**Hand-over after customer visit: 100G QSFP28 ER4 Lite transceiver**

The customer runs metro links between switch rooms and wants a hot-pluggable module that turns four 25.78 Gbit/s electrical lanes into light on duplex single-mode fibre, and back, over 30 km. They need 50,000 a year. It is a mid-priced product: it must undercut the switch makers' own modules, but a dead link costs far more than a module.

**It fits into**
- A QSFP cage to SFF-8661: section 18.35 x 8.5 mm, each within 0.1; 52.4 mm from nose step to tip; stop face 4.2 mm from the tip; side flaps catching 29.6 mm ahead of that face. The host's heat sink rides on one flat face.
- The host connector, which begins 2.9 mm ahead of the stop face. Card edge 16.4 x 1.0 mm, reaching 2.5 mm past the stop face, 2.25 mm below the face opposite the heat sink; 38 contacts at 0.8 mm pitch.
- LC duplex plugs to IEC 61754-20, 6.25 mm apart.

**Use**
- Ports sit side by side. In front of the cage, stay within 21 mm wide, 13 mm high and 80 mm long, so that the cabinet door shuts.
- One hand, no tools, cords in the neighbouring ports: release with under 30 N.
- Insertion up to 60 N. A snagged cord may pull with 125 N.
- 5 W at most from 3.3 V. Case 0 to 70 °C, in host air of about 2 m/s.
- Emissions within CISPR 32 class A.
- Ports kept clean in storage.
- Under 60 g.

**Our means:** module assembly and fibre test lines, board assembly, and the usual suppliers of machined, cast, pressed and moulded parts in metals, plastics and rubber, plus plating, wire goods, seals, printed circuits, labels and optical subassemblies.

## Design

## What the cage leaves us

I draw the module with its heat face down, x running from the fibre end to the card edge and z up from the nose's underside. Inside the cage only 8.5 mm of height is available, so height decides most things. Three forces matter: 60 N on the card at insertion, 125 N from a cord to the cage's flaps, and up to 30 N at the release.

Lengthwise, the LC bays take 11.1 mm and the receptacles' flanges sit in a chamber that ends at 14.5. The optical boxes run from 17.5, and the board from 33.5 to 70.1. A 4 mm gap between the boxes' contact shelves and the board leaves room for a loop in the flex circuits.

## Main choices

| Question | Chosen | Alternative | Why it loses |
|---|---|---|---|
| Optics | two bought sealed boxes with receptacles welded on | bare lasers and lenses on our board | needs our own sealing and fibre alignment at 50,000 a year |
| Housing metal | zinc, 1.0 floor and 0.75 ceiling | die-cast aluminium at its common 1.2 wall | boxes and pads need 6.75; with two 1.2 walls that is 9.15, over 8.5 |
| Top | cast cover | pressed sheet cover | the cover also forms half of each port and latch shoulder, and the sinks for the screw heads |
| Release | sliding fork with a long tab | hinged bail at the nose | fingers would have to reach the nose between the cords |

## Splitting the housing through the ports

The seam lies at z 6.55, in the plane of the card's lower face and of the port axes. Each LC bay is therefore open at the seam in both castings and needs no long core. Only the keyways for the plugs' latches, below the rails in the shell, need a slide.

Three M1.6 x 5 screws close the cover. They grip 2.7 mm of thread at the nose and 2.45 mm at the rear. At 0.06 Nm each pulls about 0.06 / (0.2 x 0.0016) = 190 N. Under a 2.4 head on a 1.8 hole that presses the zinc with about 95 MPa. Zinc creeps under that at 70 °C, so the clamp force left after heat ageing must be measured before release.

The rear screw also clamps the board between two bosses. Two 1.2 mm posts in edge notches take the insertion force. If one post takes all 60 N at half its 1.0 height, its root sees 30 Nmm / 0.17 mm³ = 177 MPa, below zinc's yield of about 220 MPa.

## Letting go of the flaps

A stainless fork runs along both sides. Its arms dip inward by 0.9 mm, and the cage's flaps fall into the dips, in front of the housing's shoulders at x 38. Each shoulder shows two square faces, about 0.64 x 1.85 mm. With a flap bearing fully on just one of the four, 125 N gives 106 MPa.

Behind each dip a 45° ramp rises to a rounded crest at x 39.4. The crest must reach the shoulder to lift the flap fully, which takes 1.4 mm; the stroke is 1.5 mm. The flap then lies at 9.15 from the centreline, above the shoulder's square face, which ends at 8.93, and slides over its bevel.

Two springs return the fork: wire 0.25, outside diameter 1.4, 16 active coils, 8.8 free and 7.0 fitted. The rate is 70,000 x 0.25⁴ / (8 x 1.15³ x 16) = 1.4 N/mm each. The pair gives 5 N at rest and 9.3 N at full stroke. The 5.5 mm left at full stroke clears the 4.5 mm solid length.

The springs push 1.25 mm inside the arms' centre and tend to spread them. Lugs on the arms' ends run in slots of shell and cover; the shell's slots allow 0.05 mm, which keeps the arms within 18.4 mm across.

## Getting 5 W out without bending a weld

Each box lies between two 1.0 mm pads squeezed to 0.8, so neither face is held rigidly and the welded receptacle isn't bent. At 3 W/mK, one 9 x 4.8 pad passes the transmitter's 1.5 W with a drop of 1.5 x 0.0008 / (3 x 43e-6) = 9 K. The retimer sits under the board and reaches the heat face through a pad and a cast pedestal.

## Closing the shield

A conductive gasket surrounds both receptacles. Two more run between cover and shell beside the optics, and two press on the board's edges behind them. Absorbers press on both faces of the card where it leaves the rear wall. The receptacles' ceramic rings keep the boxes, which are circuit ground, off the housing.

## Materials and processes

| Piece | Material and process | What it asks of the shape |
|---|---|---|
| Shell, cover | zinc, die cast, nickel plated; shell drilled and tapped | draft, open bays, cored screw holes in the cover |
| Release slider | 0.5 stainless 304, progressive die | 0.5 inside bends, arms folded up from flat |
| Pull tab | TPU, moulded over the slider | pierced ears that key the plastic, drafted rails |
| Return springs | stainless 304 wire, coiled | closed ends |
| Dust plug | EPDM, moulded | parting through its middle, a slide for the cups |
| Board | low-loss laminate | 0.3 bevel at the card edge, notches for the posts |
| Port gasket, pads, absorbers | filled silicone, die cut | plain outlines, even thickness |
| Shield and seam gaskets | conductive silicone, extruded and cut | one section each |
| Label | polyester, die cut | rounded corners, a 0.1 recess |

We buy the transmitter and receiver with their receptacles and flexes, the retimer and the screws.

## Order of assembly

1. Mould the tab onto the slider.
2. Reflow the board and solder the optics to it by their flexes; fit the port gasket.
3. Stick pads and absorbers into shell and cover, and the long gaskets into the cover.
4. Lay board and optics in the shell, flanges in their chamber.
5. Swing the slider in, lower lugs into the shell's slots, and drop in the springs.
6. Close the cover, centre it on the shell in a fixture, drive three screws and check that the slider returns.
7. Calibrate and program; add label and dust plug.

## Check against the brief

| Target | Verdict |
|---|---|
| Section 18.35 x 8.5, within 0.1 | height met as drawn, 9.8 - 1.3 = 8.5, but a cover bowed by 0.05 leaves only 0.05 for casting and plating, to be measured; width met as drawn: the shell is 18.40 at the heat face, and draft leaves 18.40 - 0.11 = 18.29 at the seam, where a shell of 18.35 would have 18.24, 0.01 too little; the 0.04 that 18.29 leaves there for casting and plating is to be measured on the first plated shells. The cover has 0.1 of side play and must be centred as it is screwed on, or the pair could span 9.20 + 9.175 + 0.1 = 18.475, over the 18.45 allowed |
| 52.4 length, stop, flap position | met: 71.8 - 19.4 = 52.4, 71.8 - 67.6 = 4.2, 67.6 - 38.0 = 29.6 |
| Host connector | met as drawn, but only just: the cover's boss ends 0.2 short of it, 0.1 if its play lets it sit back, and the shell's 0.1; to be gauged on the first castings |
| Card edge | outline and position met: 16.4 x 1.0, 2.5 past the stop face, 9.8 - 7.55 = 2.25 down; the 38 contacts, and their stagger for hot plugging, are set by the board's layout, to be checked there |
| LC ports 6.25 apart | met: axes at 3.125 each side; fit of IEC 61754-20 plugs to be tested |
| 21 wide, 13 high, 80 long in front of the cage | met: 18.6, 11.3 and 70.4, or 71.9 with the tab drawn out |
| Release under 30 N, one hand, no tools | springs take 9.3 N; force to lift the flaps to be tested |
| Insertion 60 N | met by calculation, 177 MPa on one post against 220 |
| Cord pull 125 N | met by calculation: 106 MPa at one shoulder face, 83 MPa if one 1.0 x 1.5 port catch takes it all, both against 220 |
| 5 W from 3.3 V | estimated 4.9 W, to be tested: transmitter, receiver and retimer take 1.5 + 0.5 + 2 = 4.0, which leaves 0.9 for converters, cooler drive and controller. These aren't in the model yet; their power and place must be worked out before release |
| Case 0 to 70 °C in 2 m/s air | to be tested, and the heat face's flatness measured |
| 30 km at 4 x 25.78 Gbit/s | to be tested |
| CISPR 32 class A | to be tested |
| Clean ports | plug caps both receptacles; fit to be tested |
| Under 60 g | about 50 g estimated |
| 50,000 a year, mid-priced | processes suit the volume; not costed, so a price below the switch makers' isn't shown, nor is service life: both to be worked out before release |

The weak spots are known. The power estimate leaves almost no reserve. Pads and gaskets push the cover up with an estimated 40 N and may bow it by 0.05 mm, a quarter of their 0.2 squeeze. The crest passes the shoulder by only about 0.1 mm, which the cover's play lengthwise can use up, so the fork's length needs control and the fixture must centre the cover that way too. The retimer's pinout must be confirmed against its data sheet before the board is released.

design.py (build123d, millimetres) builds the pieces and their assembly, and ends with product, the parts list, where each made piece names the folder of its shop programs. Its other words: bodies: what moves as one, the first standing still; joins: how the copies of a body hold; joints: a tree, each at 0 in the pose drawn; holds_by: the pair that keeps a setting, or hand, or load; flexible: thin and springy; stops: copies that meet at the end of a range; springs: their two ends; order: each copy with the way it comes from, and how far; show: about six seconds of the product at work; stands: false if it is held, hung or bolted down; mounted: what a wall, door or bench holds; comes_out: pulls right out; part_of: the larger machine; yearly: how many are made in a year; spec: the ratings, loads, sizes and flows of such a product; turn: leaves its place by turning; tools: tool points with their payload.

FILE: design.py
"""100G QSFP28 ER4 Lite transceiver, label side up. x runs from the fibre end (0) to the card edge."""
from functools import cache
from math import copysign, radians, tan

from build123d import *


# Body: QSFP module, SFF-8661
WIDTH, HEIGHT, PLUG_IN = 18.35, 8.5, 52.4
NOSE, NOSE_RISE = 19.4, 1.5
BASE = 1.3  # the heat face, above the nose's underside
HALF, TOP, TIP = WIDTH / 2, BASE + HEIGHT, NOSE + PLUG_IN
SHELL_W = WIDTH + 0.05  # at the heat face; draft takes 0.11 of it by the seam
STOP, STOP_W, STOP_DEEP = TIP - 4.2, 11, 1.4  # recess for the cage's stop tab
SHOULDER = STOP - 29.6  # the cage's flaps catch here
RELIEF, RELIEF_ANGLE = 0.25, 30  # the shoulders' bevel, which a lifted flap rides over
REAR_LIMIT = STOP - 2.9 - 0.2  # the host's connector begins 2.9 before the stop face
CARD_END, CARD_W, CARD_T, CARD_BEVEL = STOP + 2.5, 16.4, 1.0, 0.3
SEAM = TOP - 2.25 - CARD_T  # shell and cover meet in the plane of the card's face
WALL_END, LIP_T, GUARD_W, LEAD = 64.1, 2.4, 13.7, 0.4  # LEAD: the bevel of the edges that run into the cage
FLOOR, CEILING, END_WALL = BASE + 1, TOP - 0.75, 2
DRAFT, CORE_DRAFT, SHUT_DRAFT, PLAY = 0.6, 2, 3, 0.1

# Ports: LC duplex, IEC 61754-20
PORT, PORT_PITCH, CATCH = 4.69, 6.25, 2
PORT_END, STUB_FACE, PORT_CORNER = CATCH + 9.1, CATCH + 9.9, 0.15
RAIL_GAP, EARS_W, LEVER_W = 3.45, 4.55, 2.6  # the keyway: between the rails that carry the plug, for its ears, for its lever
RAIL_DEEP, EARS_DEEP, LATCH_DEEP, LATCH_END = 2.8, 3.6, 5.1, 7  # where each ends, from the port's axis; the catch pocket's rear
PORTS = (-PORT_PITCH / 2, PORT_PITCH / 2)  # transmit, receive

# Optical boxes, the receptacles that come on them, and their seats
RIB, RIB_LEAD, SADDLE_D, PAD_T, PAD_CORNER, SQUEEZE = 1, 0.3, 3.15, 1, 0.5, 0.2
FERRULE_D, STUB_L, SLEEVE_D, SLEEVE_L = 1.25, 4, 1.62, 5.4
CASE_X, CASE_D, CASE_BORE, CASE_MOUTH, CASE_LIP, CASE_CHAMFER = STUB_FACE - 4, 2.9, 1.8, 1.4, 0.6, 0.25
FLANGE_D, FLANGE_L, RING_D, RING_L, HOLDER_D, HOLDER_L, FOCUS_D, FOCUS_L = 4.2, 1.6, 3, 2.4, 2.2, 3, 3.2, 1.5
CHAMBER = PORT_END + RIB
FLANGE_X = CHAMBER + PAD_T - SQUEEZE
CHAMBER_END, CHAMBER_HALF = FLANGE_X + FLANGE_L, 5.4
RING_X, HOLDER_X = CHAMBER_END - RING_L / 2, STUB_FACE + 2.1
BOX_X, BOX_L, BOX_W, SHELF_L = 17.5, 10, 5.2, 2
BOX_Z = FLOOR + PAD_T - SQUEEZE
BOX_H = CEILING - PAD_T + SQUEEZE - BOX_Z  # a pad on each face, so that neither bends the welded neck
FLEX_T, FLEX_LOOP, SHELF_LAP, BOARD_LAP = 0.1, 0.5, 1.6, 2.3

# Board
BOARD_X, BOARD_NECK, BOARD_WIDENS, BOARD_HOLE = 33.5, 6.05, 41.4, 2
ROOM, LEDGE, POST_D, POST_X, POST_Y = BOARD_NECK + PLAY, 7.4, 1.2, 62.2, 7.65
CHIP_X, CHIP, CHIP_T = 43.5, 8, 0.9

# Shield: gaskets on the shell's tongues and on the board's edges, absorbers where the card leaves
TONGUE_W, TONGUE_END = 0.7, BOARD_WIDENS - 2 * PLAY
TONGUE_Y = ROOM + TONGUE_W / 2
STRIP, STRIP_X, STRIP_L, BEAD_X, BEAD_L, BEAD_CREST = 0.8, 43, 21, 15.1, 26, 0.3
REBATE = SEAM + CARD_T + STRIP - SQUEEZE
EXIT_W, ABSORBER_L, ABSORBER_W, ABSORBER_Y = 13.6, 1.9, 4.6, 4.45

# Screws
SCREW_D, SCREW_P, SCREW_L, HEAD_D, HEAD_H = 1.6, 0.35, 5, 2.4, 0.5  # JCIS 10-70 No. 0 pan head, type 1
SINK_D, SINK, CLEAR_D = 2.8, 0.7, 1.8  # depth and bore
NOSE_SCREW_X, NOSE_SCREW_Y, REAR_SCREW_X = 13, 6.9, 62.8
KEY_L, KEY_BEVEL, BOSS_D, SINK_WALL, TAP_PAST = 3.6, 1.1, 3.7, 0.7, 0.6
SCREWS = [(NOSE_SCREW_X, -NOSE_SCREW_Y, TOP + NOSE_RISE - SINK), (NOSE_SCREW_X, NOSE_SCREW_Y, TOP + NOSE_RISE - SINK), (REAR_SCREW_X, 0, TOP - SINK)]

# Release slider
SHEET, BEND_R, STROKE, RUN = 0.5, 0.5, 1.5, 0.15  # RUN: its clearance on each side
ARM_Y, ARM_Z, ARM_H, BRIDGE_L = 8.9, 5.45, 5.6, 7.1  # ARM_Y: the middle of the sheet
ARM_LOW, ARM_HIGH, ARM_END = ARM_Z - ARM_H / 2, ARM_Z + ARM_H / 2, SHOULDER - 0.4
GROOVE, GROOVE_TOP = ARM_Y - SHEET / 2 - RUN, ARM_HIGH + RUN
KEY_TOP = GROOVE_TOP - PLAY  # the nose seats on the seam, not on the keys
DIP, DIP_FROM, DIP_TO = 0.9, 29, 35
LUG_X, LUG_H, LUG_R, LUG_PLAY = ARM_END - 1.5, 0.6, 0.25, 0.05  # a lug on each edge holds the arm's end in
RAMP_FROM, RAMP_ANGLE, FINGER_END, FINGER_H = SHOULDER + 0.2, 45, 40.3, 1.9
CREST_Y, TIP_ANGLE = ARM_Y + 0.15, 25  # once rounded, the crest lies flush with the arm
CREST_X = RAMP_FROM + (CREST_Y - ARM_Y + DIP) / tan(radians(RAMP_ANGLE))
STEP_X, STEP_RUN, EAR_HIGH = 2.9, 0.5, 7.2  # the slanted step that ends the stroke
EAR_Y, EAR_LOW, EAR_END, JOG_X, JOG_ANGLE = 8.25, 2.4, -6.6, -0.4, 30
EAR_HOLE, EAR_HOLES = 1.3, [(-4.4, 3.8), (-4.4, 5.8)]
WINDOW_X, WINDOW_L, WINDOW_H, WINDOW_R, LANCE_X, LANCE_W, LANCE_TIP = 23.9, 3.6, 2.5, 0.25, 25, 1.2, 7.15
SPRING_D, SPRING_WIRE, SPRING_X, SPRING_Y = 1.4, 0.25, 18, 7.65
SPRING_L, SPRING_FREE, SPRING_COILS = LANCE_X - SPRING_X, 8.8, 16

# Pull tab
TAB_FRONT, TAB_REAR, TAB_W, TAB_CORNER, TAB_EDGE, TAB_DRAFT = -51, -0.7, 18.6, 5, 0.5, 1.5
RAIL_W, RAIL_T, RAIL_Z = 2.2, 2.6, 1.1
WAVE_X, WAVE_HALF, WAVE_RISE = -31.8, 13.2, 1.9
CHEEK_X, CHEEK_TOP = -8.2, 9.3
GRIP_END, GRIP_RIM, GRIP_T, OVAL_X, OVAL_L, OVAL_W = -41, 2.4, 1.9, -45.6, 10.6, 3.6

# Dust plug
CAP_X, CAP_W, CAP_H, COLLAR = -3.8, 13.8, 7.8, 0.5
HANDLE_X, HANDLE_W, HANDLE_NECK, HANDLE_T, FLARE_FROM, FLARE_TO = -14, 13, 8.8, 3, -8.3, -10.4
NOTCH_X, NOTCH_PITCH, NOTCH_W, NOTCH_DEEP, NOTCH_LENGTHS = -12.8, 1.6, 1.1, 0.7, (11.4, 11.4, 9.4, 7.2, 7.2, 7.2)
PEG, PEG_L, CUP_D, CUP_DEEP = 4.4, 10.3, CASE_D - 0.1, 3
CRUSH_X, CRUSH_L, CRUSH_D, CRUSH = 3.5, 5, 1, 0.1  # ribs that grip the ports' walls

# Label
LABEL_X, LABEL_L, LABEL_W, LABEL_T, LABEL_CORNER = 46.2, 26.8, 15.4, 0.1, 1


def both_sides(half):
    """The closed outline of which half lies at +y."""
    return [*half, *((x, -y) for x, y in reversed(half))]


def oblong(x0, x1, width, y=0):
    return [(x0, y - width / 2), (x1, y - width / 2), (x1, y + width / 2), (x0, y + width / 2)]


def prism(outline, z0, z1, angle=DRAFT, corner=0, end=0):
    """An outline carried from z0 to z1, narrowing by its draft; corner rounds its corners, end its far edges."""
    start = Plane((0, 0, z0), z_dir=(0, 0, z1 - z0))
    with BuildPart() as part:
        with BuildSketch(Plane.XY.offset(z0)):
            Polygon(*outline, align=None)
            if corner:
                fillet(vertices(), corner)
        extrude(amount=abs(z1 - z0), dir=start.z_dir)
        draft(faces() - faces().filter_by(Plane.XY), start, angle)
        if end:
            fillet(faces().sort_by(Axis(start.origin, start.z_dir))[-1].edges(), end)
    return part.part


def bent_strip(middle):
    """The section of the slider's sheet along a line with bends."""
    with BuildLine() as line:
        FilletPolyline(*middle, radius=BEND_R + SHEET / 2)
    edge = line.wire().offset_2d(SHEET / 2, side=Side.LEFT, closed=False)
    other = line.wire().offset_2d(SHEET / 2, side=Side.RIGHT, closed=False)
    ends = [Edge.make_line(p, min(other @ 0, other @ 1, key=lambda q: (q - p).length)) for p in (edge @ 0, edge @ 1)]
    return Face(Wire([*edge.edges(), *other.edges(), *ends]))


def wall_plan(half):
    """A casting's plan, reaching half to each side: grooves for the arms, deepening toward the latch shoulders."""
    return both_sides([(0, GROOVE), (DIP_FROM - STROKE, GROOVE), (DIP_TO - STROKE, GROOVE - DIP), (SHOULDER, GROOVE - DIP),
                       (SHOULDER, HALF - RELIEF), (SHOULDER + (half - HALF + RELIEF) / tan(radians(RELIEF_ANGLE)), half), (WALL_END - LEAD, half), (WALL_END, half - LEAD)])


# The room for optics and board widens behind the board's neck
ROOM_END, FLARE = WALL_END - END_WALL, LEDGE - ROOM
ROOM_PLAN = both_sides([(CHAMBER_END + RIB, ROOM), (BOARD_WIDENS + 2 * PLAY, ROOM), (BOARD_WIDENS + 2 * PLAY + FLARE, LEDGE), (ROOM_END - FLARE, LEDGE), (ROOM_END, ROOM)])


def port_room(way):
    """What one casting (way: -1 the shell, 1 the cover) leaves free for plugs, receptacles and gasket."""
    with BuildPart() as room:
        add(prism(oblong(CHAMBER, CHAMBER_END, 2 * CHAMBER_HALF), SEAM, SEAM + way * (FLANGE_D / 2 + PLAY), corner=0.4, end=0.3))
        with BuildSketch(Plane.XZ):  # a ramp squeezes the gasket as it goes in
            Polygon((CHAMBER - RIB_LEAD, SEAM), (CHAMBER + 2 * RIB_LEAD, SEAM), (CHAMBER + 2 * RIB_LEAD, SEAM + way * 6 * RIB_LEAD), align=None)
        extrude(amount=CHAMBER_HALF - PLAY if way < 0 else NOSE_SCREW_Y, both=True)  # the cover's runs out into the keys' pockets
        for y in PORTS:
            add(prism(oblong(-1, PORT_END, PORT, y), SEAM, SEAM + way * PORT / 2, corner=PORT_CORNER, end=0.1))
            with BuildSketch(Plane.YZ.offset(PORT_END - 1)), Locations((y, SEAM)):
                Circle(SADDLE_D / 2)
            extrude(amount=BOX_X - PORT_END + 1)
    return room.part


def catch_pocket(y):
    """The ears of a plug's latch spring into it."""
    return prism(oblong(CATCH, LATCH_END, PORT, y), SEAM, SEAM - LATCH_DEEP, corner=PORT_CORNER, end=0.1)


def latch_way(y):
    """Ears and lever pass beneath the port's rails to the catch pocket."""
    with BuildPart() as way:
        with BuildSketch(Plane.YZ.offset(-1)), Locations((y, SEAM - RAIL_DEEP)):
            for width, deep in ((EARS_W, EARS_DEEP), (LEVER_W, LATCH_DEEP)):
                RectangleRounded(width, deep - RAIL_DEEP, 0.1, align=(Align.CENTER, Align.MAX))
        extrude(amount=CATCH + 2)
    return way.part


def key_plan(side, outer, play=0):
    """A nose screw's key or, with play, its pocket; the bevel leaves the cover a wall at the port's corner."""
    x0, x1, inner = NOSE_SCREW_X - KEY_L / 2 - play, NOSE_SCREW_X + KEY_L / 2 + play, CHAMBER_HALF + PLAY - play
    return [(x, side * y) for x, y in ((x0, inner + KEY_BEVEL), (x0 + KEY_BEVEL, inner), (x1, inner), (x1, outer), (x0, outer))]


def lug_slot(side, rail, play):
    """The slot in a rail's face in which a lug runs; its outer wall keeps the spring from spreading the arm."""
    inner, outer = GROOVE - DIP, ARM_Y - DIP + SHEET / 2 + play
    return prism(oblong(LUG_X - STROKE - 2 * RUN, SHOULDER, outer - inner, side * (inner + outer) / 2), rail, rail + copysign(LUG_H, rail - ARM_Z), CORE_DRAFT, 0.2)


def stop_recess():
    return prism(oblong(STOP, TIP + 2, STOP_W), BASE, BASE + STOP_DEEP, SHUT_DRAFT, 0.4)


def lead_in(x, z):
    """The wedge that bevels a leading edge of the heat face or the label face."""
    with BuildPart() as wedge:
        with BuildSketch(Plane.XZ):
            Polygon((x - LEAD, z), (x + 1, z), (x, z + copysign(LEAD, SEAM - z)), align=None)
        extrude(amount=2 * WIDTH, both=True)
    return wedge.part


def shell_casting():
    with BuildPart() as shell:
        add(prism(wall_plan(SHELL_W / 2), BASE, SEAM))
        add(prism(oblong(BRIDGE_L, TIP, SHELL_W), BASE, ARM_LOW - RUN))  # rails under the arms
        add(prism(oblong(WALL_END - 1, TIP, SHELL_W), BASE, BASE + LIP_T))
        chamfer(faces().sort_by(Axis.X)[-1].edges().group_by(Axis.Z)[1], LEAD)  # the tip's sides
        add(lead_in(TIP, BASE), mode=Mode.SUBTRACT)
        add(prism(oblong(BRIDGE_L, NOSE, SHELL_W), BASE, 0))
        add(prism(oblong(0, BRIDGE_L + 1, 2 * GROOVE), BASE, SHEET + RUN, end=BEND_R))  # seat of the bridge
        add(stop_recess(), mode=Mode.SUBTRACT)
        # Room for optics and board, with a pedestal under the retimer and seats for the absorbers
        add(prism(ROOM_PLAN, SEAM, FLOOR, CORE_DRAFT, 0.8, 0.4), mode=Mode.SUBTRACT)
        add(prism(oblong(CHIP_X - CHIP / 2, CHIP_X + CHIP / 2, CHIP), FLOOR, SEAM - CHIP_T - PAD_T + SQUEEZE, CORE_DRAFT, 0.8))
        fillet(edges(Select.LAST).group_by(Axis.Z)[0], 0.4)
        add(prism(oblong(ROOM_END - 2, WALL_END + 1, EXIT_W), SEAM, SEAM - PAD_T + SQUEEZE), mode=Mode.SUBTRACT)
        with BuildSketch(Plane.XY.offset(FLOOR)), Locations((REAR_SCREW_X, 0)):
            Circle(BOSS_D / 2)
        extrude(amount=SEAM - FLOOR, taper=CORE_DRAFT)
        with BuildSketch(Plane.XY.offset(SEAM)), Locations((POST_X, -POST_Y), (POST_X, POST_Y)):
            Circle(POST_D / 2)
        extrude(amount=CARD_T, taper=CORE_DRAFT)
        # Ports, with rails that carry the plugs and catches for their latches
        add(port_room(-1), mode=Mode.SUBTRACT)
        for y in PORTS:
            add(prism(oblong(-1, PORT_END - 2 * PLAY, RAIL_GAP, y), SEAM, SEAM - EARS_DEEP, corner=0.4), mode=Mode.SUBTRACT)
            add([catch_pocket(y), latch_way(y)], mode=Mode.SUBTRACT)
        for side in (-1, 1):
            add(prism(key_plan(side, GROOVE - 0.05), SEAM, KEY_TOP, CORE_DRAFT, 0.4))
            add(prism(oblong(CHAMBER_END, TONGUE_END, TONGUE_W, side * TONGUE_Y), SEAM, SEAM + CARD_T, corner=0.3))
            add(prism(oblong(SPRING_X, LANCE_X + SHEET + 2 * RUN, 4, side * (ROOM + TONGUE_W + 2)), SEAM, ARM_Z - LANCE_W / 2 - 2 * RUN), mode=Mode.SUBTRACT)
            add(prism(oblong(ARM_END, FINGER_END + 2 * RUN, 4, side * (GROOVE - DIP + 2)), SEAM, ARM_Z - FINGER_H / 2 - RUN), mode=Mode.SUBTRACT)
            add(lug_slot(side, ARM_LOW - RUN, LUG_PLAY), mode=Mode.SUBTRACT)
    return shell.part


def make_shell():
    with BuildPart() as shell:
        add(shell_casting())
        for x, y, z in SCREWS:
            with Locations((x, y, z)):
                Hole(SCREW_D / 2, SCREW_L + TAP_PAST)
    return shell.part


def make_cover():
    with BuildPart() as cover:
        add(prism(oblong(0, WALL_END - 1, WIDTH), TOP, EAR_HIGH + RUN))  # rails over the arms
        with BuildSketch(Plane.XZ):  # they reach lower at the front, where they stop the slider
            slant = STEP_RUN / (ARM_HIGH - EAR_HIGH)
            Polygon((STEP_X - STROKE, EAR_HIGH), (SHOULDER + 1, EAR_HIGH), (SHOULDER + 1, GROOVE_TOP), (STEP_X - STROKE + STEP_RUN + slant * RUN, GROOVE_TOP), align=None)
        extrude(amount=WIDTH, both=True, mode=Mode.SUBTRACT)
        add(prism(wall_plan(HALF), TOP, SEAM))
        add(lead_in(WALL_END, TOP), mode=Mode.SUBTRACT)
        add(prism(oblong(0, NOSE, WIDTH), TOP, TOP + NOSE_RISE, end=0.2))
        add(prism(oblong(ROOM_END, CARD_END, GUARD_W), TOP, CEILING, corner=0.6))  # guard over the contacts
        add(lead_in(CARD_END, TOP), mode=Mode.SUBTRACT)
        add(prism(oblong(LABEL_X - LABEL_L / 2 - 0.2, LABEL_X + LABEL_L / 2 + 0.2, LABEL_W + 0.4), TOP, TOP - LABEL_T, corner=LABEL_CORNER + 0.2), mode=Mode.SUBTRACT)
        # Room for optics and board. Two lands and the rear boss clamp the board; behind the lands lie gaskets and absorbers
        add(prism(ROOM_PLAN, SEAM, CEILING, CORE_DRAFT, 0.8, 0.4), mode=Mode.SUBTRACT)
        rebates = [(CHAMBER_END + RIB, 2 * (ROOM + TONGUE_W + PLAY), REBATE), (TONGUE_END, CARD_W + 3 * PLAY, SEAM + CARD_T),  # tongues and their gaskets; board
                   (STRIP_X - PLAY, CARD_W + 3 * PLAY, REBATE), (ROOM_END - 2, EXIT_W, SEAM + CARD_T + PAD_T - SQUEEZE)]  # the board's gaskets; absorbers
        for x, width, z in rebates:
            add(prism(oblong(x, WALL_END + 1, width), SEAM, z, corner=0.2), mode=Mode.SUBTRACT)
        with BuildSketch(Plane(origin=(REAR_SCREW_X, 0, CEILING), x_dir=(1, 0, 0), z_dir=(0, 0, -1))):
            Circle(SINK_D / 2 + SINK_WALL)
            split(bisect_by=Plane.YZ.offset(REAR_LIMIT - REAR_SCREW_X), keep=Keep.BOTTOM)
        extrude(amount=CEILING - SEAM - CARD_T, taper=CORE_DRAFT)
        add(port_room(1), mode=Mode.SUBTRACT)
        add(prism(oblong(CHAMBER, CHAMBER_END, WIDTH), SEAM, GROOVE_TOP), mode=Mode.SUBTRACT)  # it opens into the pockets for the shell's keys
        for side in (-1, 1):
            add(prism(key_plan(side, WIDTH, PLAY), SEAM, GROOVE_TOP, CORE_DRAFT), mode=Mode.SUBTRACT)
            add(prism(oblong(CHAMBER_END, CHAMBER_END + 2 * RIB, TONGUE_W + 2 * PLAY, side * TONGUE_Y), SEAM, REBATE), mode=Mode.SUBTRACT)  # the tongue passes the rib
            add(lug_slot(side, GROOVE_TOP, LUG_PLAY + PLAY), mode=Mode.SUBTRACT)  # wider by the cover's play on the shell
        for x, y, z in SCREWS:
            with BuildSketch(Plane(origin=(x, y, z + SINK), z_dir=(0, 0, -1))):
                Circle(SINK_D / 2)
            extrude(amount=SINK, taper=CORE_DRAFT, mode=Mode.SUBTRACT)
            with BuildSketch(Plane.XY.offset(z)), Locations((x, y)):
                Circle(CLEAR_D / 2)
            extrude(amount=SEAM - z, taper=-CORE_DRAFT, mode=Mode.SUBTRACT)
    return cover.part


# An arm from above: the ear jogs in to lie in the tab, the dip takes the cage's flap, the ramp lifts it out, the tip leads into the cage
ARM_LINE = [(EAR_END, EAR_Y), (JOG_X - (ARM_Y - EAR_Y) / tan(radians(JOG_ANGLE)), EAR_Y), (JOG_X, ARM_Y), (DIP_FROM, ARM_Y), (DIP_TO, ARM_Y - DIP),
            (RAMP_FROM, ARM_Y - DIP), (CREST_X, CREST_Y), (FINGER_END, CREST_Y - (FINGER_END - CREST_X) * tan(radians(TIP_ANGLE)))]
BEND_TOP = BEND_R + SHEET
# An arm from the side, from the bridge's rear edge round to its front edge: x, z, corner radius
ARM_SIDE = [(BRIDGE_L, BEND_TOP, 0), (BRIDGE_L, ARM_LOW, 0.3), (LUG_X, ARM_LOW, LUG_R), (LUG_X, ARM_LOW - LUG_H, LUG_R), (ARM_END, ARM_LOW - LUG_H, LUG_R),
            (ARM_END, ARM_Z - FINGER_H / 2, 0), (FINGER_END, ARM_Z - FINGER_H / 2, 0.3), (FINGER_END, ARM_Z + FINGER_H / 2, 0.3), (ARM_END, ARM_Z + FINGER_H / 2, 0),
            (ARM_END, ARM_HIGH + LUG_H, LUG_R), (LUG_X, ARM_HIGH + LUG_H, LUG_R), (LUG_X, ARM_HIGH, LUG_R), (STEP_X + STEP_RUN, ARM_HIGH, 0.3), (STEP_X, EAR_HIGH, 0.3),
            (EAR_END, EAR_HIGH, 0.8), (EAR_END, EAR_LOW, 0.8), (0, EAR_LOW, 0.3), (0, BEND_TOP, 0)]
LANCE_BEND = LANCE_X - BEND_R


def rounded(corners):
    """A face through corners (u, v, radius)."""
    with BuildSketch() as sketch:
        Polygon(*[c[:2] for c in corners], align=None)
        for u, v, radius in corners:
            if radius:
                fillet(vertices().sort_by_distance((u, v, 0))[0], radius)
    return sketch.face()

@cache
def make_slider():
    with BuildPart() as slider:
        with BuildSketch():
            add(bent_strip(ARM_LINE))
        extrude(amount=TOP, dir=(0, 0, 1))
        with BuildSketch(Plane.XZ):
            add(rounded(ARM_SIDE))
            with Locations((WINDOW_X + WINDOW_L / 2, ARM_Z)):
                RectangleRounded(WINDOW_L, WINDOW_H, WINDOW_R, mode=Mode.SUBTRACT)
            with Locations(*EAR_HOLES):
                Circle(EAR_HOLE / 2, mode=Mode.SUBTRACT)
        extrude(amount=WIDTH, both=True, mode=Mode.INTERSECT)
        with BuildSketch(Plane.XY.offset(ARM_Z)):  # the lanced tab that bears on the spring
            add(bent_strip([(WINDOW_X, ARM_Y), (LANCE_X + SHEET / 2, ARM_Y), (LANCE_X + SHEET / 2, LANCE_TIP)]))
        extrude(amount=LANCE_W / 2, both=True)
        mirror(about=Plane.XZ)
        with BuildSketch(Plane.YZ):  # the bridge under the nose
            add(bent_strip([(-ARM_Y, BEND_TOP + 1), (-ARM_Y, SHEET / 2), (ARM_Y, SHEET / 2), (ARM_Y, BEND_TOP + 1)]))
        extrude(amount=BRIDGE_L, dir=(1, 0, 0))
    return slider.part


def wave(z, x=WAVE_X, half=WAVE_HALF, high=WAVE_RISE):
    """A wave of three arcs, toward +x, leaving and rejoining the height z."""
    with BuildLine() as line:
        rise = TangentArc((x - half, z), (x - half / 2, z + high / 2), tangent=(1, 0))
        crest = TangentArc(rise @ 1, (x + half / 2, z + high / 2), tangent=rise % 1)
        TangentArc(crest @ 1, (x + half, z), tangent=crest % 1)
    return line.line


def tab_body():
    rail_top, front, rear = RAIL_Z + RAIL_T, WAVE_X - WAVE_HALF, WAVE_X + WAVE_HALF
    with BuildPart() as tab:
        with BuildSketch(Plane.XY.offset(RAIL_Z)):
            outer, inner = TAB_W / 2, TAB_W / 2 - RAIL_W
            add(rounded([(1, -outer, 0), (1, -inner, 0), (GRIP_END, -inner, 1), (GRIP_END, inner, 1), (1, inner, 0), (1, outer, 0), (TAB_FRONT, outer, TAB_CORNER), (TAB_FRONT, -outer, TAB_CORNER)]))
        extrude(amount=TOP, dir=(0, 0, 1))
        draft(faces() - faces().filter_by(Plane.XY), Plane.XY.offset(RAIL_Z), TAB_DRAFT)
        with BuildSketch(Plane.XZ):
            with BuildLine():
                add([wave(RAIL_Z), wave(rail_top)])
                Polyline((front, RAIL_Z), (TAB_FRONT - 1, RAIL_Z), (TAB_FRONT - 1, rail_top), (front, rail_top))
                FilletPolyline((rear, RAIL_Z), (TAB_REAR - 1.2, RAIL_Z), (TAB_REAR, RAIL_Z + 0.8), (TAB_REAR - 0.1, CHEEK_TOP - 1.4), (TAB_REAR - 1.2, CHEEK_TOP),
                               (CHEEK_X + 3, CHEEK_TOP), (CHEEK_X + 0.1, CHEEK_TOP - 1), (CHEEK_X, rail_top), (rear, rail_top), radius=0.9)
            make_face()
        extrude(amount=TAB_W, both=True, mode=Mode.INTERSECT)
        fillet(edges(Select.NEW), TAB_EDGE)
        with BuildSketch(Plane.XY.offset(RAIL_Z + GRIP_T)):  # the finger's hollow
            add(rounded([(GRIP_END + 2, -inner, 0), (GRIP_END + 2, inner, 0), (TAB_FRONT + GRIP_RIM, inner, TAB_CORNER - GRIP_RIM), (TAB_FRONT + GRIP_RIM, -inner, TAB_CORNER - GRIP_RIM)]))
        extrude(amount=RAIL_T, dir=(0, 0, 1), mode=Mode.SUBTRACT)
        with BuildSketch(Plane.XY.offset(RAIL_Z + GRIP_T)), Locations((OVAL_X, 0)):
            SlotOverall(OVAL_L, OVAL_W, rotation=90)
            SlotOverall(OVAL_L - 1.2, OVAL_W - 1.2, rotation=90, mode=Mode.SUBTRACT)
        extrude(amount=0.2)
    return tab.part


def make_pull_tab():
    with BuildPart() as tab:
        add(tab_body())
        add(make_slider(), mode=Mode.SUBTRACT)
    return tab.part


def make_dust_plug():
    """About the ports' axis."""
    with BuildPart() as plug:
        with BuildSketch():
            half = [(CAP_X + 1, HANDLE_NECK / 2, 0), (FLARE_FROM, HANDLE_NECK / 2, 1), (FLARE_TO, HANDLE_W / 2, 1), (HANDLE_X, HANDLE_W / 2, 1)]
            add(rounded([*half, *((x, -y, r) for x, y, r in reversed(half))]))
        extrude(amount=HANDLE_T / 2, both=True)
        fillet(edges().filter_by(Plane.XY), 0.3)
        with BuildSketch(Plane.XY.offset(HANDLE_T / 2), Plane.XY.offset(NOTCH_DEEP - HANDLE_T / 2)):
            for k, length in enumerate(NOTCH_LENGTHS):
                with Locations((NOTCH_X + k * NOTCH_PITCH, 0)):
                    RectangleRounded(NOTCH_W, length, 0.4)
        extrude(amount=-NOTCH_DEEP, mode=Mode.SUBTRACT)
        with BuildPart(), Locations(((CAP_X - COLLAR) / 2, 0)):
            Box(-CAP_X - COLLAR, CAP_W, CAP_H)
            fillet(edges(), 0.3)
        with BuildSketch(Plane.YZ):
            RectangleRounded(CAP_W - 1, CAP_H - 1, 0.5)
        extrude(amount=-COLLAR)
        with BuildSketch(Plane.YZ), Locations(*[(y, 0) for y in PORTS]):
            RectangleRounded(PEG, PEG, 0.8)
        extrude(amount=PEG_L)
        with BuildSketch(Plane.YZ.offset(PEG_L)), Locations(*[(y, 0) for y in PORTS]):  # cups that cap the receptacles
            Circle(CUP_D / 2)
        extrude(amount=-CUP_DEEP, mode=Mode.SUBTRACT)
        chamfer(edges().group_by(Axis.X)[-1], 0.2)
        with BuildPart(), Locations(*[(CRUSH_X, y + side * (PORT / 2 + CRUSH - CRUSH_D / 2)) for y in PORTS for side in (-1, 1)]):
            Cylinder(CRUSH_D / 2, CRUSH_L, rotation=(0, 90, 0))
            chamfer(edges().filter_by(GeomType.CIRCLE), 0.3)
    return plug.part


def tube(diameter, bore, length):
    with BuildPart() as part:
        with BuildSketch():
            Circle(diameter / 2)
            Circle(bore / 2, mode=Mode.SUBTRACT)
        extrude(amount=length)
    return part.part


def make_spring():
    return tube(SPRING_D, SPRING_D - 2 * SPRING_WIRE, SPRING_L)


def make_sleeve_case():
    """The mouth at z = 0. It enters the LC plug's nose bore of 3.1; its flange, chamfered to clear the seat's fillets, is all the metal that touches the housing."""
    r, mouth, c = CASE_D / 2, CASE_MOUTH / 2, CASE_CHAMFER
    flange, ring, end = (x - CASE_X for x in (FLANGE_X, RING_X, CHAMBER_END))
    with BuildPart() as case:
        with BuildSketch(Plane.XZ):
            Polygon((mouth + c, 0), (r - c, 0), (r, c), (r, flange), (FLANGE_D / 2, flange), (FLANGE_D / 2, end - c), (FLANGE_D / 2 - c, end),
                    (RING_D / 2, end), (RING_D / 2, ring), (CASE_BORE / 2, ring), (CASE_BORE / 2, CASE_LIP), (mouth, CASE_LIP), (mouth, c), align=None)
        revolve(axis=Axis.Z)
    return case.part


def make_insulating_ring():
    """Keeps the box, which is the circuit's ground, apart from the housing."""
    return tube(RING_D, HOLDER_D, RING_L)


def make_stub_holder():
    """The stub is pressed into it."""
    return tube(HOLDER_D, FERRULE_D, HOLDER_L)


def make_focus_sleeve():
    """Slid along the holder and across the box for the most light, then welded to both by the box's maker."""
    return tube(FOCUS_D, HOLDER_D, FOCUS_L)


def make_split_sleeve():
    """As it sits, sprung open on the stub."""
    with BuildPart() as sleeve:
        add(tube(SLEEVE_D, FERRULE_D, SLEEVE_L))
        Box(SLEEVE_D, 0.2, SLEEVE_L, align=(Align.MIN, Align.CENTER, Align.MIN), mode=Mode.SUBTRACT)
    return sleeve.part


def make_stub_ferrule():
    """Its fibre, domed front and slanted rear are left out."""
    with BuildPart() as stub:
        Cylinder(FERRULE_D / 2, STUB_L, align=(Align.CENTER, Align.CENTER, Align.MIN))
        chamfer(edges().sort_by(Axis.Z)[0], 0.15)
    return stub.part


def make_optical_box():
    """Sealed box with its ceramic contact shelf; the window's middle at the origin."""
    with BuildPart() as box:
        with BuildSketch(Plane.XY.offset(BOX_Z - SEAM)):
            RectangleRounded(BOX_L, BOX_W, 0.6, align=(Align.MIN, Align.CENTER))
        extrude(amount=BOX_H)
        with Locations((BOX_L - 1, 0, 0)):
            Box(SHELF_L + 1, BOX_W, CARD_T, align=(Align.MIN, Align.CENTER, Align.MIN))
        with BuildSketch(Plane.YZ):
            Circle(0.8)
        extrude(amount=0.3, mode=Mode.SUBTRACT)  # the window
    return box.part


def make_flex():
    """From the shelf to the board, with a loop of R2 that takes up their offset."""
    a, b = BOX_X + BOX_L + SHELF_L, BOARD_X
    with BuildPart() as flex:
        with BuildSketch(Plane.XZ):
            with BuildLine():
                add([wave(z, (a + b) / 2, (b - a) / 2, FLEX_LOOP) for z in (0, FLEX_T)])
                for root, end in ((a, a - SHELF_LAP), (b, b + BOARD_LAP)):
                    Polyline((root, 0), (end, 0), (end, FLEX_T), (root, FLEX_T))
            make_face()
        extrude(amount=BOX_W / 2, both=True)
    return flex.part


def board_outline():
    with BuildSketch() as outline:
        half = [(BOARD_X, BOARD_NECK, 0.5), (BOARD_WIDENS, BOARD_NECK, 0.5), (BOARD_WIDENS, CARD_W / 2, 0.5), (CARD_END, CARD_W / 2, 0.3)]
        add(rounded([*((x, -y, r) for x, y, r in half), *reversed(half)]))
        with Locations((POST_X, -POST_Y - 1), (POST_X, POST_Y + 1)):  # notches locate it on the shell's posts
            SlotCenterToCenter(2, POST_D + 2 * PLAY, rotation=90, mode=Mode.SUBTRACT)
        with Locations((REAR_SCREW_X, 0)):
            Circle(BOARD_HOLE / 2, mode=Mode.SUBTRACT)
    return outline.face()


def make_board():
    """The card edge is the QSFP paddle card of SFF-8661, bevelled on both faces."""
    with BuildPart() as board:
        extrude(board_outline(), amount=CARD_T, dir=(0, 0, 1))
        with BuildSketch(Plane.XZ), Locations((CARD_END, CARD_T / 2)):
            Rectangle(2 * (CARD_END - BOARD_X), CARD_T, align=(Align.MAX, Align.CENTER))
            chamfer(vertices().group_by(Axis.X)[-1], CARD_BEVEL)
        extrude(amount=CARD_W, both=True, mode=Mode.INTERSECT)
    return board.part


def slab(length, width, thickness, corner):
    with BuildPart() as part:
        with BuildSketch():
            RectangleRounded(length, width, corner)
        extrude(amount=thickness)
    return part.part


def make_retimer():
    return slab(CHIP, CHIP, CHIP_T, 0.1)


def make_optics_pad():
    return slab(BOX_L - 1, BOX_W - 0.4, PAD_T, PAD_CORNER)


def make_retimer_pad():
    return slab(CHIP - 0.5, CHIP - 0.5, PAD_T, PAD_CORNER)


def make_absorber():
    """Damps what would leave along the card, and insulates the lanes that pass under it."""
    return slab(ABSORBER_L, ABSORBER_W, PAD_T, PAD_CORNER)


def make_label():
    return slab(LABEL_L, LABEL_W, LABEL_T, LABEL_CORNER)


def make_port_gasket():
    """Closes the way round both receptacles and presses their flanges onto the rear rib."""
    with BuildPart() as gasket:
        with BuildSketch():
            SlotCenterToCenter(PORT_PITCH, FLANGE_D + 3 * PLAY, rotation=90)
            with Locations(*[(0, y) for y in PORTS]):
                Circle(CASE_D / 2, mode=Mode.SUBTRACT)
        extrude(amount=PAD_T)
    return gasket.part


def make_shield_gasket():
    """Closes the shield from cover to shell through the board's edge."""
    with BuildPart() as strip:
        Box(STRIP_L, STRIP, STRIP, align=(Align.MIN, Align.CENTER, Align.CENTER))
    return strip.part


BEAD = [(-STRIP / 2, 0), (-BEAD_CREST / 2, -STRIP), (BEAD_CREST / 2, -STRIP), (STRIP / 2, 0)]


def make_seam_gasket():
    """Closes the seam beside the optics; its narrow crest presses lightly on the shell's tongue."""
    with BuildPart() as bead:
        with BuildSketch(Plane.YZ):
            Polygon(*BEAD, align=None)
        extrude(amount=BEAD_L, dir=(1, 0, 0))
    return bead.part


def make_screw():
    with BuildPart() as screw:
        Cylinder(HEAD_D / 2, HEAD_H, align=(Align.CENTER, Align.CENTER, Align.MIN))
        fillet(edges().sort_by(Axis.Z)[-1], 0.3)
        Cylinder(SCREW_D / 2, SCREW_L, align=(Align.CENTER, Align.CENTER, Align.MAX))
        for plane in (Plane.XZ, Plane.YZ):  # cross recess
            with BuildSketch(plane):
                Polygon((-0.8, HEAD_H), (-0.25, -0.3), (0.25, -0.3), (0.8, HEAD_H), align=None)
            extrude(amount=0.18, both=True, mode=Mode.SUBTRACT)
    return screw.part


if __name__ == "__main__":
    along_x, face_down = (0, 90, 0), (180, 0, 0)
    spring, holder, case, sleeve, stub = make_spring(), make_stub_holder(), make_sleeve_case(), make_split_sleeve(), make_stub_ferrule()
    ring, focus, bead, absorber = make_insulating_ring(), make_focus_sleeve(), make_seam_gasket(), make_absorber()
    box, flex, pad, strip, screw = make_optical_box(), make_flex(), make_optics_pad(), make_shield_gasket(), make_screw()
    assembly = Compound(children=[
        Location() * make_shell(),  # Shell-1
        Location() * make_cover(),  # Cover-1
        Location() * make_slider(),  # Release slider-1
        Location() * make_pull_tab(),  # Pull tab-1
        *[Location((SPRING_X, side * SPRING_Y, ARM_Z), along_x) * spring for side in (-1, 1)],  # Return spring
        Location((0, 0, SEAM)) * make_dust_plug(),  # Dust plug-1
        Location((0, 0, SEAM + CARD_T), face_down) * make_board(),  # Board-1
        Location((CHIP_X, 0, SEAM), face_down) * make_retimer(),  # Retimer-1
        Location((BOX_X, PORTS[0], SEAM)) * box,  # Transmitter-1
        Location((BOX_X, PORTS[1], SEAM)) * box,  # Receiver-1
        *[Location((0, y, z), turn) * flex for y in PORTS for z, turn in ((SEAM, face_down), (SEAM + CARD_T, (0, 0, 0)))],  # Flex circuit
        *[Location((BOX_X - FOCUS_L, y, SEAM), along_x) * focus for y in PORTS],  # Focus sleeve
        *[Location((HOLDER_X, y, SEAM), along_x) * holder for y in PORTS],  # Stub holder
        *[Location((STUB_FACE, y, SEAM), along_x) * stub for y in PORTS],  # Stub ferrule
        *[Location((HOLDER_X - SLEEVE_L, y, SEAM), along_x) * sleeve for y in PORTS],  # Split sleeve
        *[Location((RING_X, y, SEAM), along_x) * ring for y in PORTS],  # Insulating ring
        *[Location((CASE_X, y, SEAM), along_x) * case for y in PORTS],  # Sleeve case
        Location((FLANGE_X - PAD_T, 0, SEAM), along_x) * make_port_gasket(),  # Port gasket-1
        *[Location((STRIP_X, side * (LEDGE + STRIP / 2), REBATE - STRIP / 2)) * strip for side in (-1, 1)],  # Shield gasket
        *[Location((BEAD_X, side * TONGUE_Y, REBATE)) * bead for side in (-1, 1)],  # Seam gasket
        *[Location((WALL_END - END_WALL / 2, side * ABSORBER_Y, z)) * absorber for z in (SEAM - PAD_T + SQUEEZE, SEAM + CARD_T - SQUEEZE) for side in (-1, 1)],  # Absorber pad
        *[Location((BOX_X + BOX_L / 2, y, z)) * pad for z in (FLOOR, CEILING - PAD_T) for y in PORTS],  # Optics thermal pad
        Location((CHIP_X, 0, SEAM - CHIP_T - PAD_T + SQUEEZE)) * make_retimer_pad(),  # Retimer thermal pad-1
        *[Location(at) * screw for at in SCREWS],  # Cover screw
        Location((LABEL_X, 0, TOP - LABEL_T)) * make_label(),  # Label-1
    ])

UP, FRONT = [0, 0, 1], [-1, 0, 0]
BOXES = ("Transmitter-1", "Receiver-1")
STEEL, ZIRCONIA = {"material": "stainless steel 304", "finish": "stainless steel"}, {"material": "zirconia ceramic", "finish": "white plastic"}
RECEPTACLE = {"Focus sleeve": STEEL, "Stub holder": STEEL, "Stub ferrule": ZIRCONIA, "Split sleeve": ZIRCONIA, "Insulating ring": ZIRCONIA, "Sleeve case": STEEL}
product = {
    "name": "100G QSFP28 ER4 Lite optical transceiver",
    "yearly": 50000,
    "part_of": "network switch", "stands": False, "mounted": ["Shell-1"],  # the host's cage holds shell and cover alike
    "pieces": {
        "Shell": {"folder": "shell", "material": "zinc", "finish": "nickel"},
        "Cover": {"folder": "cover", "material": "zinc", "finish": "nickel"},
        "Release slider": {"folder": "slider", "material": "stainless steel 304", "finish": "stainless steel"},
        "Pull tab": {"folder": "pull_tab", "material": "TPU", "finish": "#d2282d plastic"},
        "Return spring": {"folder": "spring", "material": "stainless steel 304", "finish": "stainless steel"},  # hard-drawn wire
        "Dust plug": {"folder": "dust_plug", "material": "rubber EPDM", "finish": "black rubber"},
        "Board": {"folder": "board", "material": "FR4", "finish": "green plastic"},  # a low-loss laminate
        "Port gasket": {"folder": "port_gasket", "material": "silicone", "finish": "grey rubber"},  # nickel-graphite filled, 40 Shore A
        "Shield gasket": {"folder": "shield_gasket", "material": "silicone", "finish": "grey rubber"},  # nickel-graphite filled, 40 Shore A
        "Seam gasket": {"folder": "seam_gasket", "material": "silicone", "finish": "grey rubber"},
        "Absorber pad": {"folder": "absorber", "material": "silicone", "finish": "black rubber"},  # iron filled and insulating
        "Optics thermal pad": {"folder": "optics_pad", "material": "silicone", "finish": "#8fb4d8 plastic"},  # soft gap filler of 3 W/mK
        "Retimer thermal pad": {"folder": "retimer_pad", "material": "silicone", "finish": "#8fb4d8 plastic"},  # soft gap filler of 3 W/mK
        "Label": {"folder": "label", "material": "PET", "finish": "white plastic"},
        "Transmitter": {"bought": "TOSA, sealed box of 4 x 25G LAN-WDM modulated lasers with four monitor diodes, cooler, thermistor and multiplexer, 1.5 W", "material": "steel", "finish": "gold", "grams": 2},  # Kovar with a ceramic shelf
        "Receiver": {"bought": "ROSA, sealed box of 4 x 25G avalanche photodiodes with demultiplexer and amplifier, 3.3 V 0.5 W", "material": "steel", "finish": "gold", "grams": 2},  # Kovar with a ceramic shelf
        **{piece: {"bought": "insulated LC receptacle with single-mode fibre stub, sold aligned and welded on its TOSA or ROSA", **look} for piece, look in RECEPTACLE.items()},
        "Flex circuit": {"bought": "polyimide flex jumper, 13 ways at 0.4", "material": "polyimide", "finish": "#c87820 plastic", "grams": 0.01, "flexible": True},  # etched to order and sold with the boxes
        "Retimer": {"bought": "8 x 25G retimer chip with modulator drivers, bias tees and four laser power loops, QFN-68, core 1.8 V 2 W, lasers 3.3 V, modulators -3.3 V", "material": "epoxy", "finish": "black plastic", "grams": 0.2},
        "Cover screw": {"bought": "JCIS 10-70 No. 0 pan head screw M1.6 x 5, head 2.4 x 0.5, cross recess, stainless A2, thread lock", "material": "stainless steel 304", "finish": "stainless steel", "grams": 0.1,
                        "threads": [{"male": True, "d": SCREW_D, "pitch": SCREW_P, "from": [0, 0, 0], "to": [0, 0, -SCREW_L]}]},
    },
    "bodies": {"housing": ["Shell-1"], "slider": ["Release slider-1", "Pull tab-1"], "plug": ["Dust plug-1"]},
    "joins": [
        # Label, pads and gaskets stick by their own adhesive backs
        ["Pull tab-1", "Release slider-1", "overmould"], ["Label-1", "Cover-1", "glue"], ["Retimer-1", "Board-1", "solder"], ["Retimer thermal pad-1", "Shell-1", "glue"],
        *[join for n, box in enumerate(BOXES, 1) for join in (
            [f"Focus sleeve-{n}", box, "weld"], [f"Shield gasket-{n}", "Cover-1", "glue"], [f"Seam gasket-{n}", "Cover-1", "glue"],
            *([f"{piece}-{k}", casting, "glue"] for piece in ("Optics thermal pad", "Absorber pad") for k, casting in ((n, "Shell-1"), (n + 2, "Cover-1"))),
            *([f"Flex circuit-{k}", end, "solder"] for k in (2 * n - 1, 2 * n) for end in (box, "Board-1")))],
    ],
    "joints": [
        {"name": "release", "type": "slide", "on": "housing", "moves": "slider", "at": [0, 0, ARM_Z], "axis": FRONT, "range": [0, STROKE]},
        {"name": "uncap", "type": "slide", "on": "housing", "moves": "plug", "at": [0, 0, SEAM], "axis": FRONT, "range": [0, 18], "comes_out": True, "holds_by": ["Dust plug-1", "Shell-1"]},  # and the cover's half of the ports
    ],
    "stops": [{"joint": "release", "at": 0, "between": ["Release slider-1", "Shell-1"]}, {"joint": "release", "at": STROKE, "between": ["Release slider-1", "Cover-1"]}],
    "springs": [{"copy": f"Return spring-{n}", "from": ["housing", [SPRING_X, side * SPRING_Y, ARM_Z]], "to": ["slider", [LANCE_X, side * SPRING_Y, ARM_Z]]} for n, side in ((1, -1), (2, 1))],

    "order": [
        {"put": ["Shell-1"]},
        {"put": ["Optics thermal pad-1", "Optics thermal pad-2", "Retimer thermal pad-1", "Absorber pad-1", "Absorber pad-2"], "from": UP, "travel": 10},
        *[{"group": f"optics {n}", "steps": [
            {"put": [box]},
            {"put": [f"{piece}-{n}" for piece in RECEPTACLE], "from": FRONT, "travel": 10},  # at the box's maker
            {"put": [f"Flex circuit-{2 * n - 1}"], "from": [0, 0, -1], "travel": 8},
            {"put": [f"Flex circuit-{2 * n}"], "from": UP, "travel": 8}]} for n, box in enumerate(BOXES, 1)],
        {"group": "engine", "steps": [
            {"put": ["Board-1"]},
            {"put": ["Retimer-1"], "from": [0, 0, -1], "travel": 5},
            {"put": ["@optics 1"], "from": FRONT, "travel": 10},
            {"put": ["@optics 2"], "from": FRONT, "travel": 10},
            {"put": ["Port gasket-1"], "from": FRONT, "travel": 10}]},
        {"put": ["@engine"], "from": UP, "travel": 12},
        {"group": "handle", "steps": [{"put": ["Release slider-1"]}, {"put": ["Pull tab-1"], "from": FRONT, "travel": 10}]},  # it is moulded on in place
        {"put": ["@handle"], "turn": {"at": [BRIDGE_L, 0, SHEET], "axis": [0, -1, 0], "angle": 12}, "path": [[-BRIDGE_L - 1, 0, 0], [0, 0, 14]]},
        {"put": ["Return spring-1", "Return spring-2"], "from": UP, "travel": 8},
        {"group": "lid", "steps": [
            {"put": ["Cover-1"]},
            {"put": ["Shield gasket-1", "Shield gasket-2", "Seam gasket-1", "Seam gasket-2", "Optics thermal pad-3", "Optics thermal pad-4", "Absorber pad-3", "Absorber pad-4"], "from": [0, 0, -1], "travel": 5}]},
        {"put": ["@lid"], "from": UP, "travel": 10},
        {"put": ["Cover screw-1", "Cover screw-2", "Cover screw-3"], "from": UP, "travel": 8},
        {"put": ["Label-1"], "from": UP, "travel": 5},
        {"put": ["Dust plug-1"], "from": FRONT, "travel": 18},
    ],
    "show": [{"move": {"uncap": 18}, "seconds": 1.5}, {"move": {"release": STROKE}, "seconds": 1}, {"move": {"release": 0}, "seconds": 0.5},
             {"move": {"release": STROKE}, "seconds": 1}, {"move": {"release": 0}, "seconds": 0.5}, {"move": {"uncap": 0}, "seconds": 1.5}],
    "spec": {
        "size": [TIP - TAB_FRONT, TAB_W, TOP + NOSE_RISE], "grams": 50, "volts": 3.3, "watts": 5, "celsius": [0, 70],  # power class 7, SFF-8679
        "mates": [["Shell-1", "QSFP module"], ["Shell-1", "LC adapter"]],
        "swap": {"pull": FRONT, "grip": "Pull tab-1", "release": "release", "tools": False},
        "work": [{"drive": "release", "by": "finger", "out": "release", "travel": STROKE}],  # the work is to lift the host cage's flaps by DIP
        "loads": [{"joint": "release", "newtons": 30}, {"on": "Board-1", "newtons": 60, "way": FRONT, "at": [CARD_END, 0, SEAM + CARD_T / 2]},
                  {"on": "Shell-1", "newtons": 125, "way": FRONT, "at": [CATCH, PORTS[1] + LEVER_W / 2 + 0.4, SEAM - EARS_DEEP - 1]},  # the cord pulls at the catches
                  {"on": "Shell-1", "newtons": 125, "way": [1, 0, 0], "at": [SHOULDER, HALF - DIP, ARM_LOW + 1]}],  # and the cage's flaps hold at the shoulders
    },
}
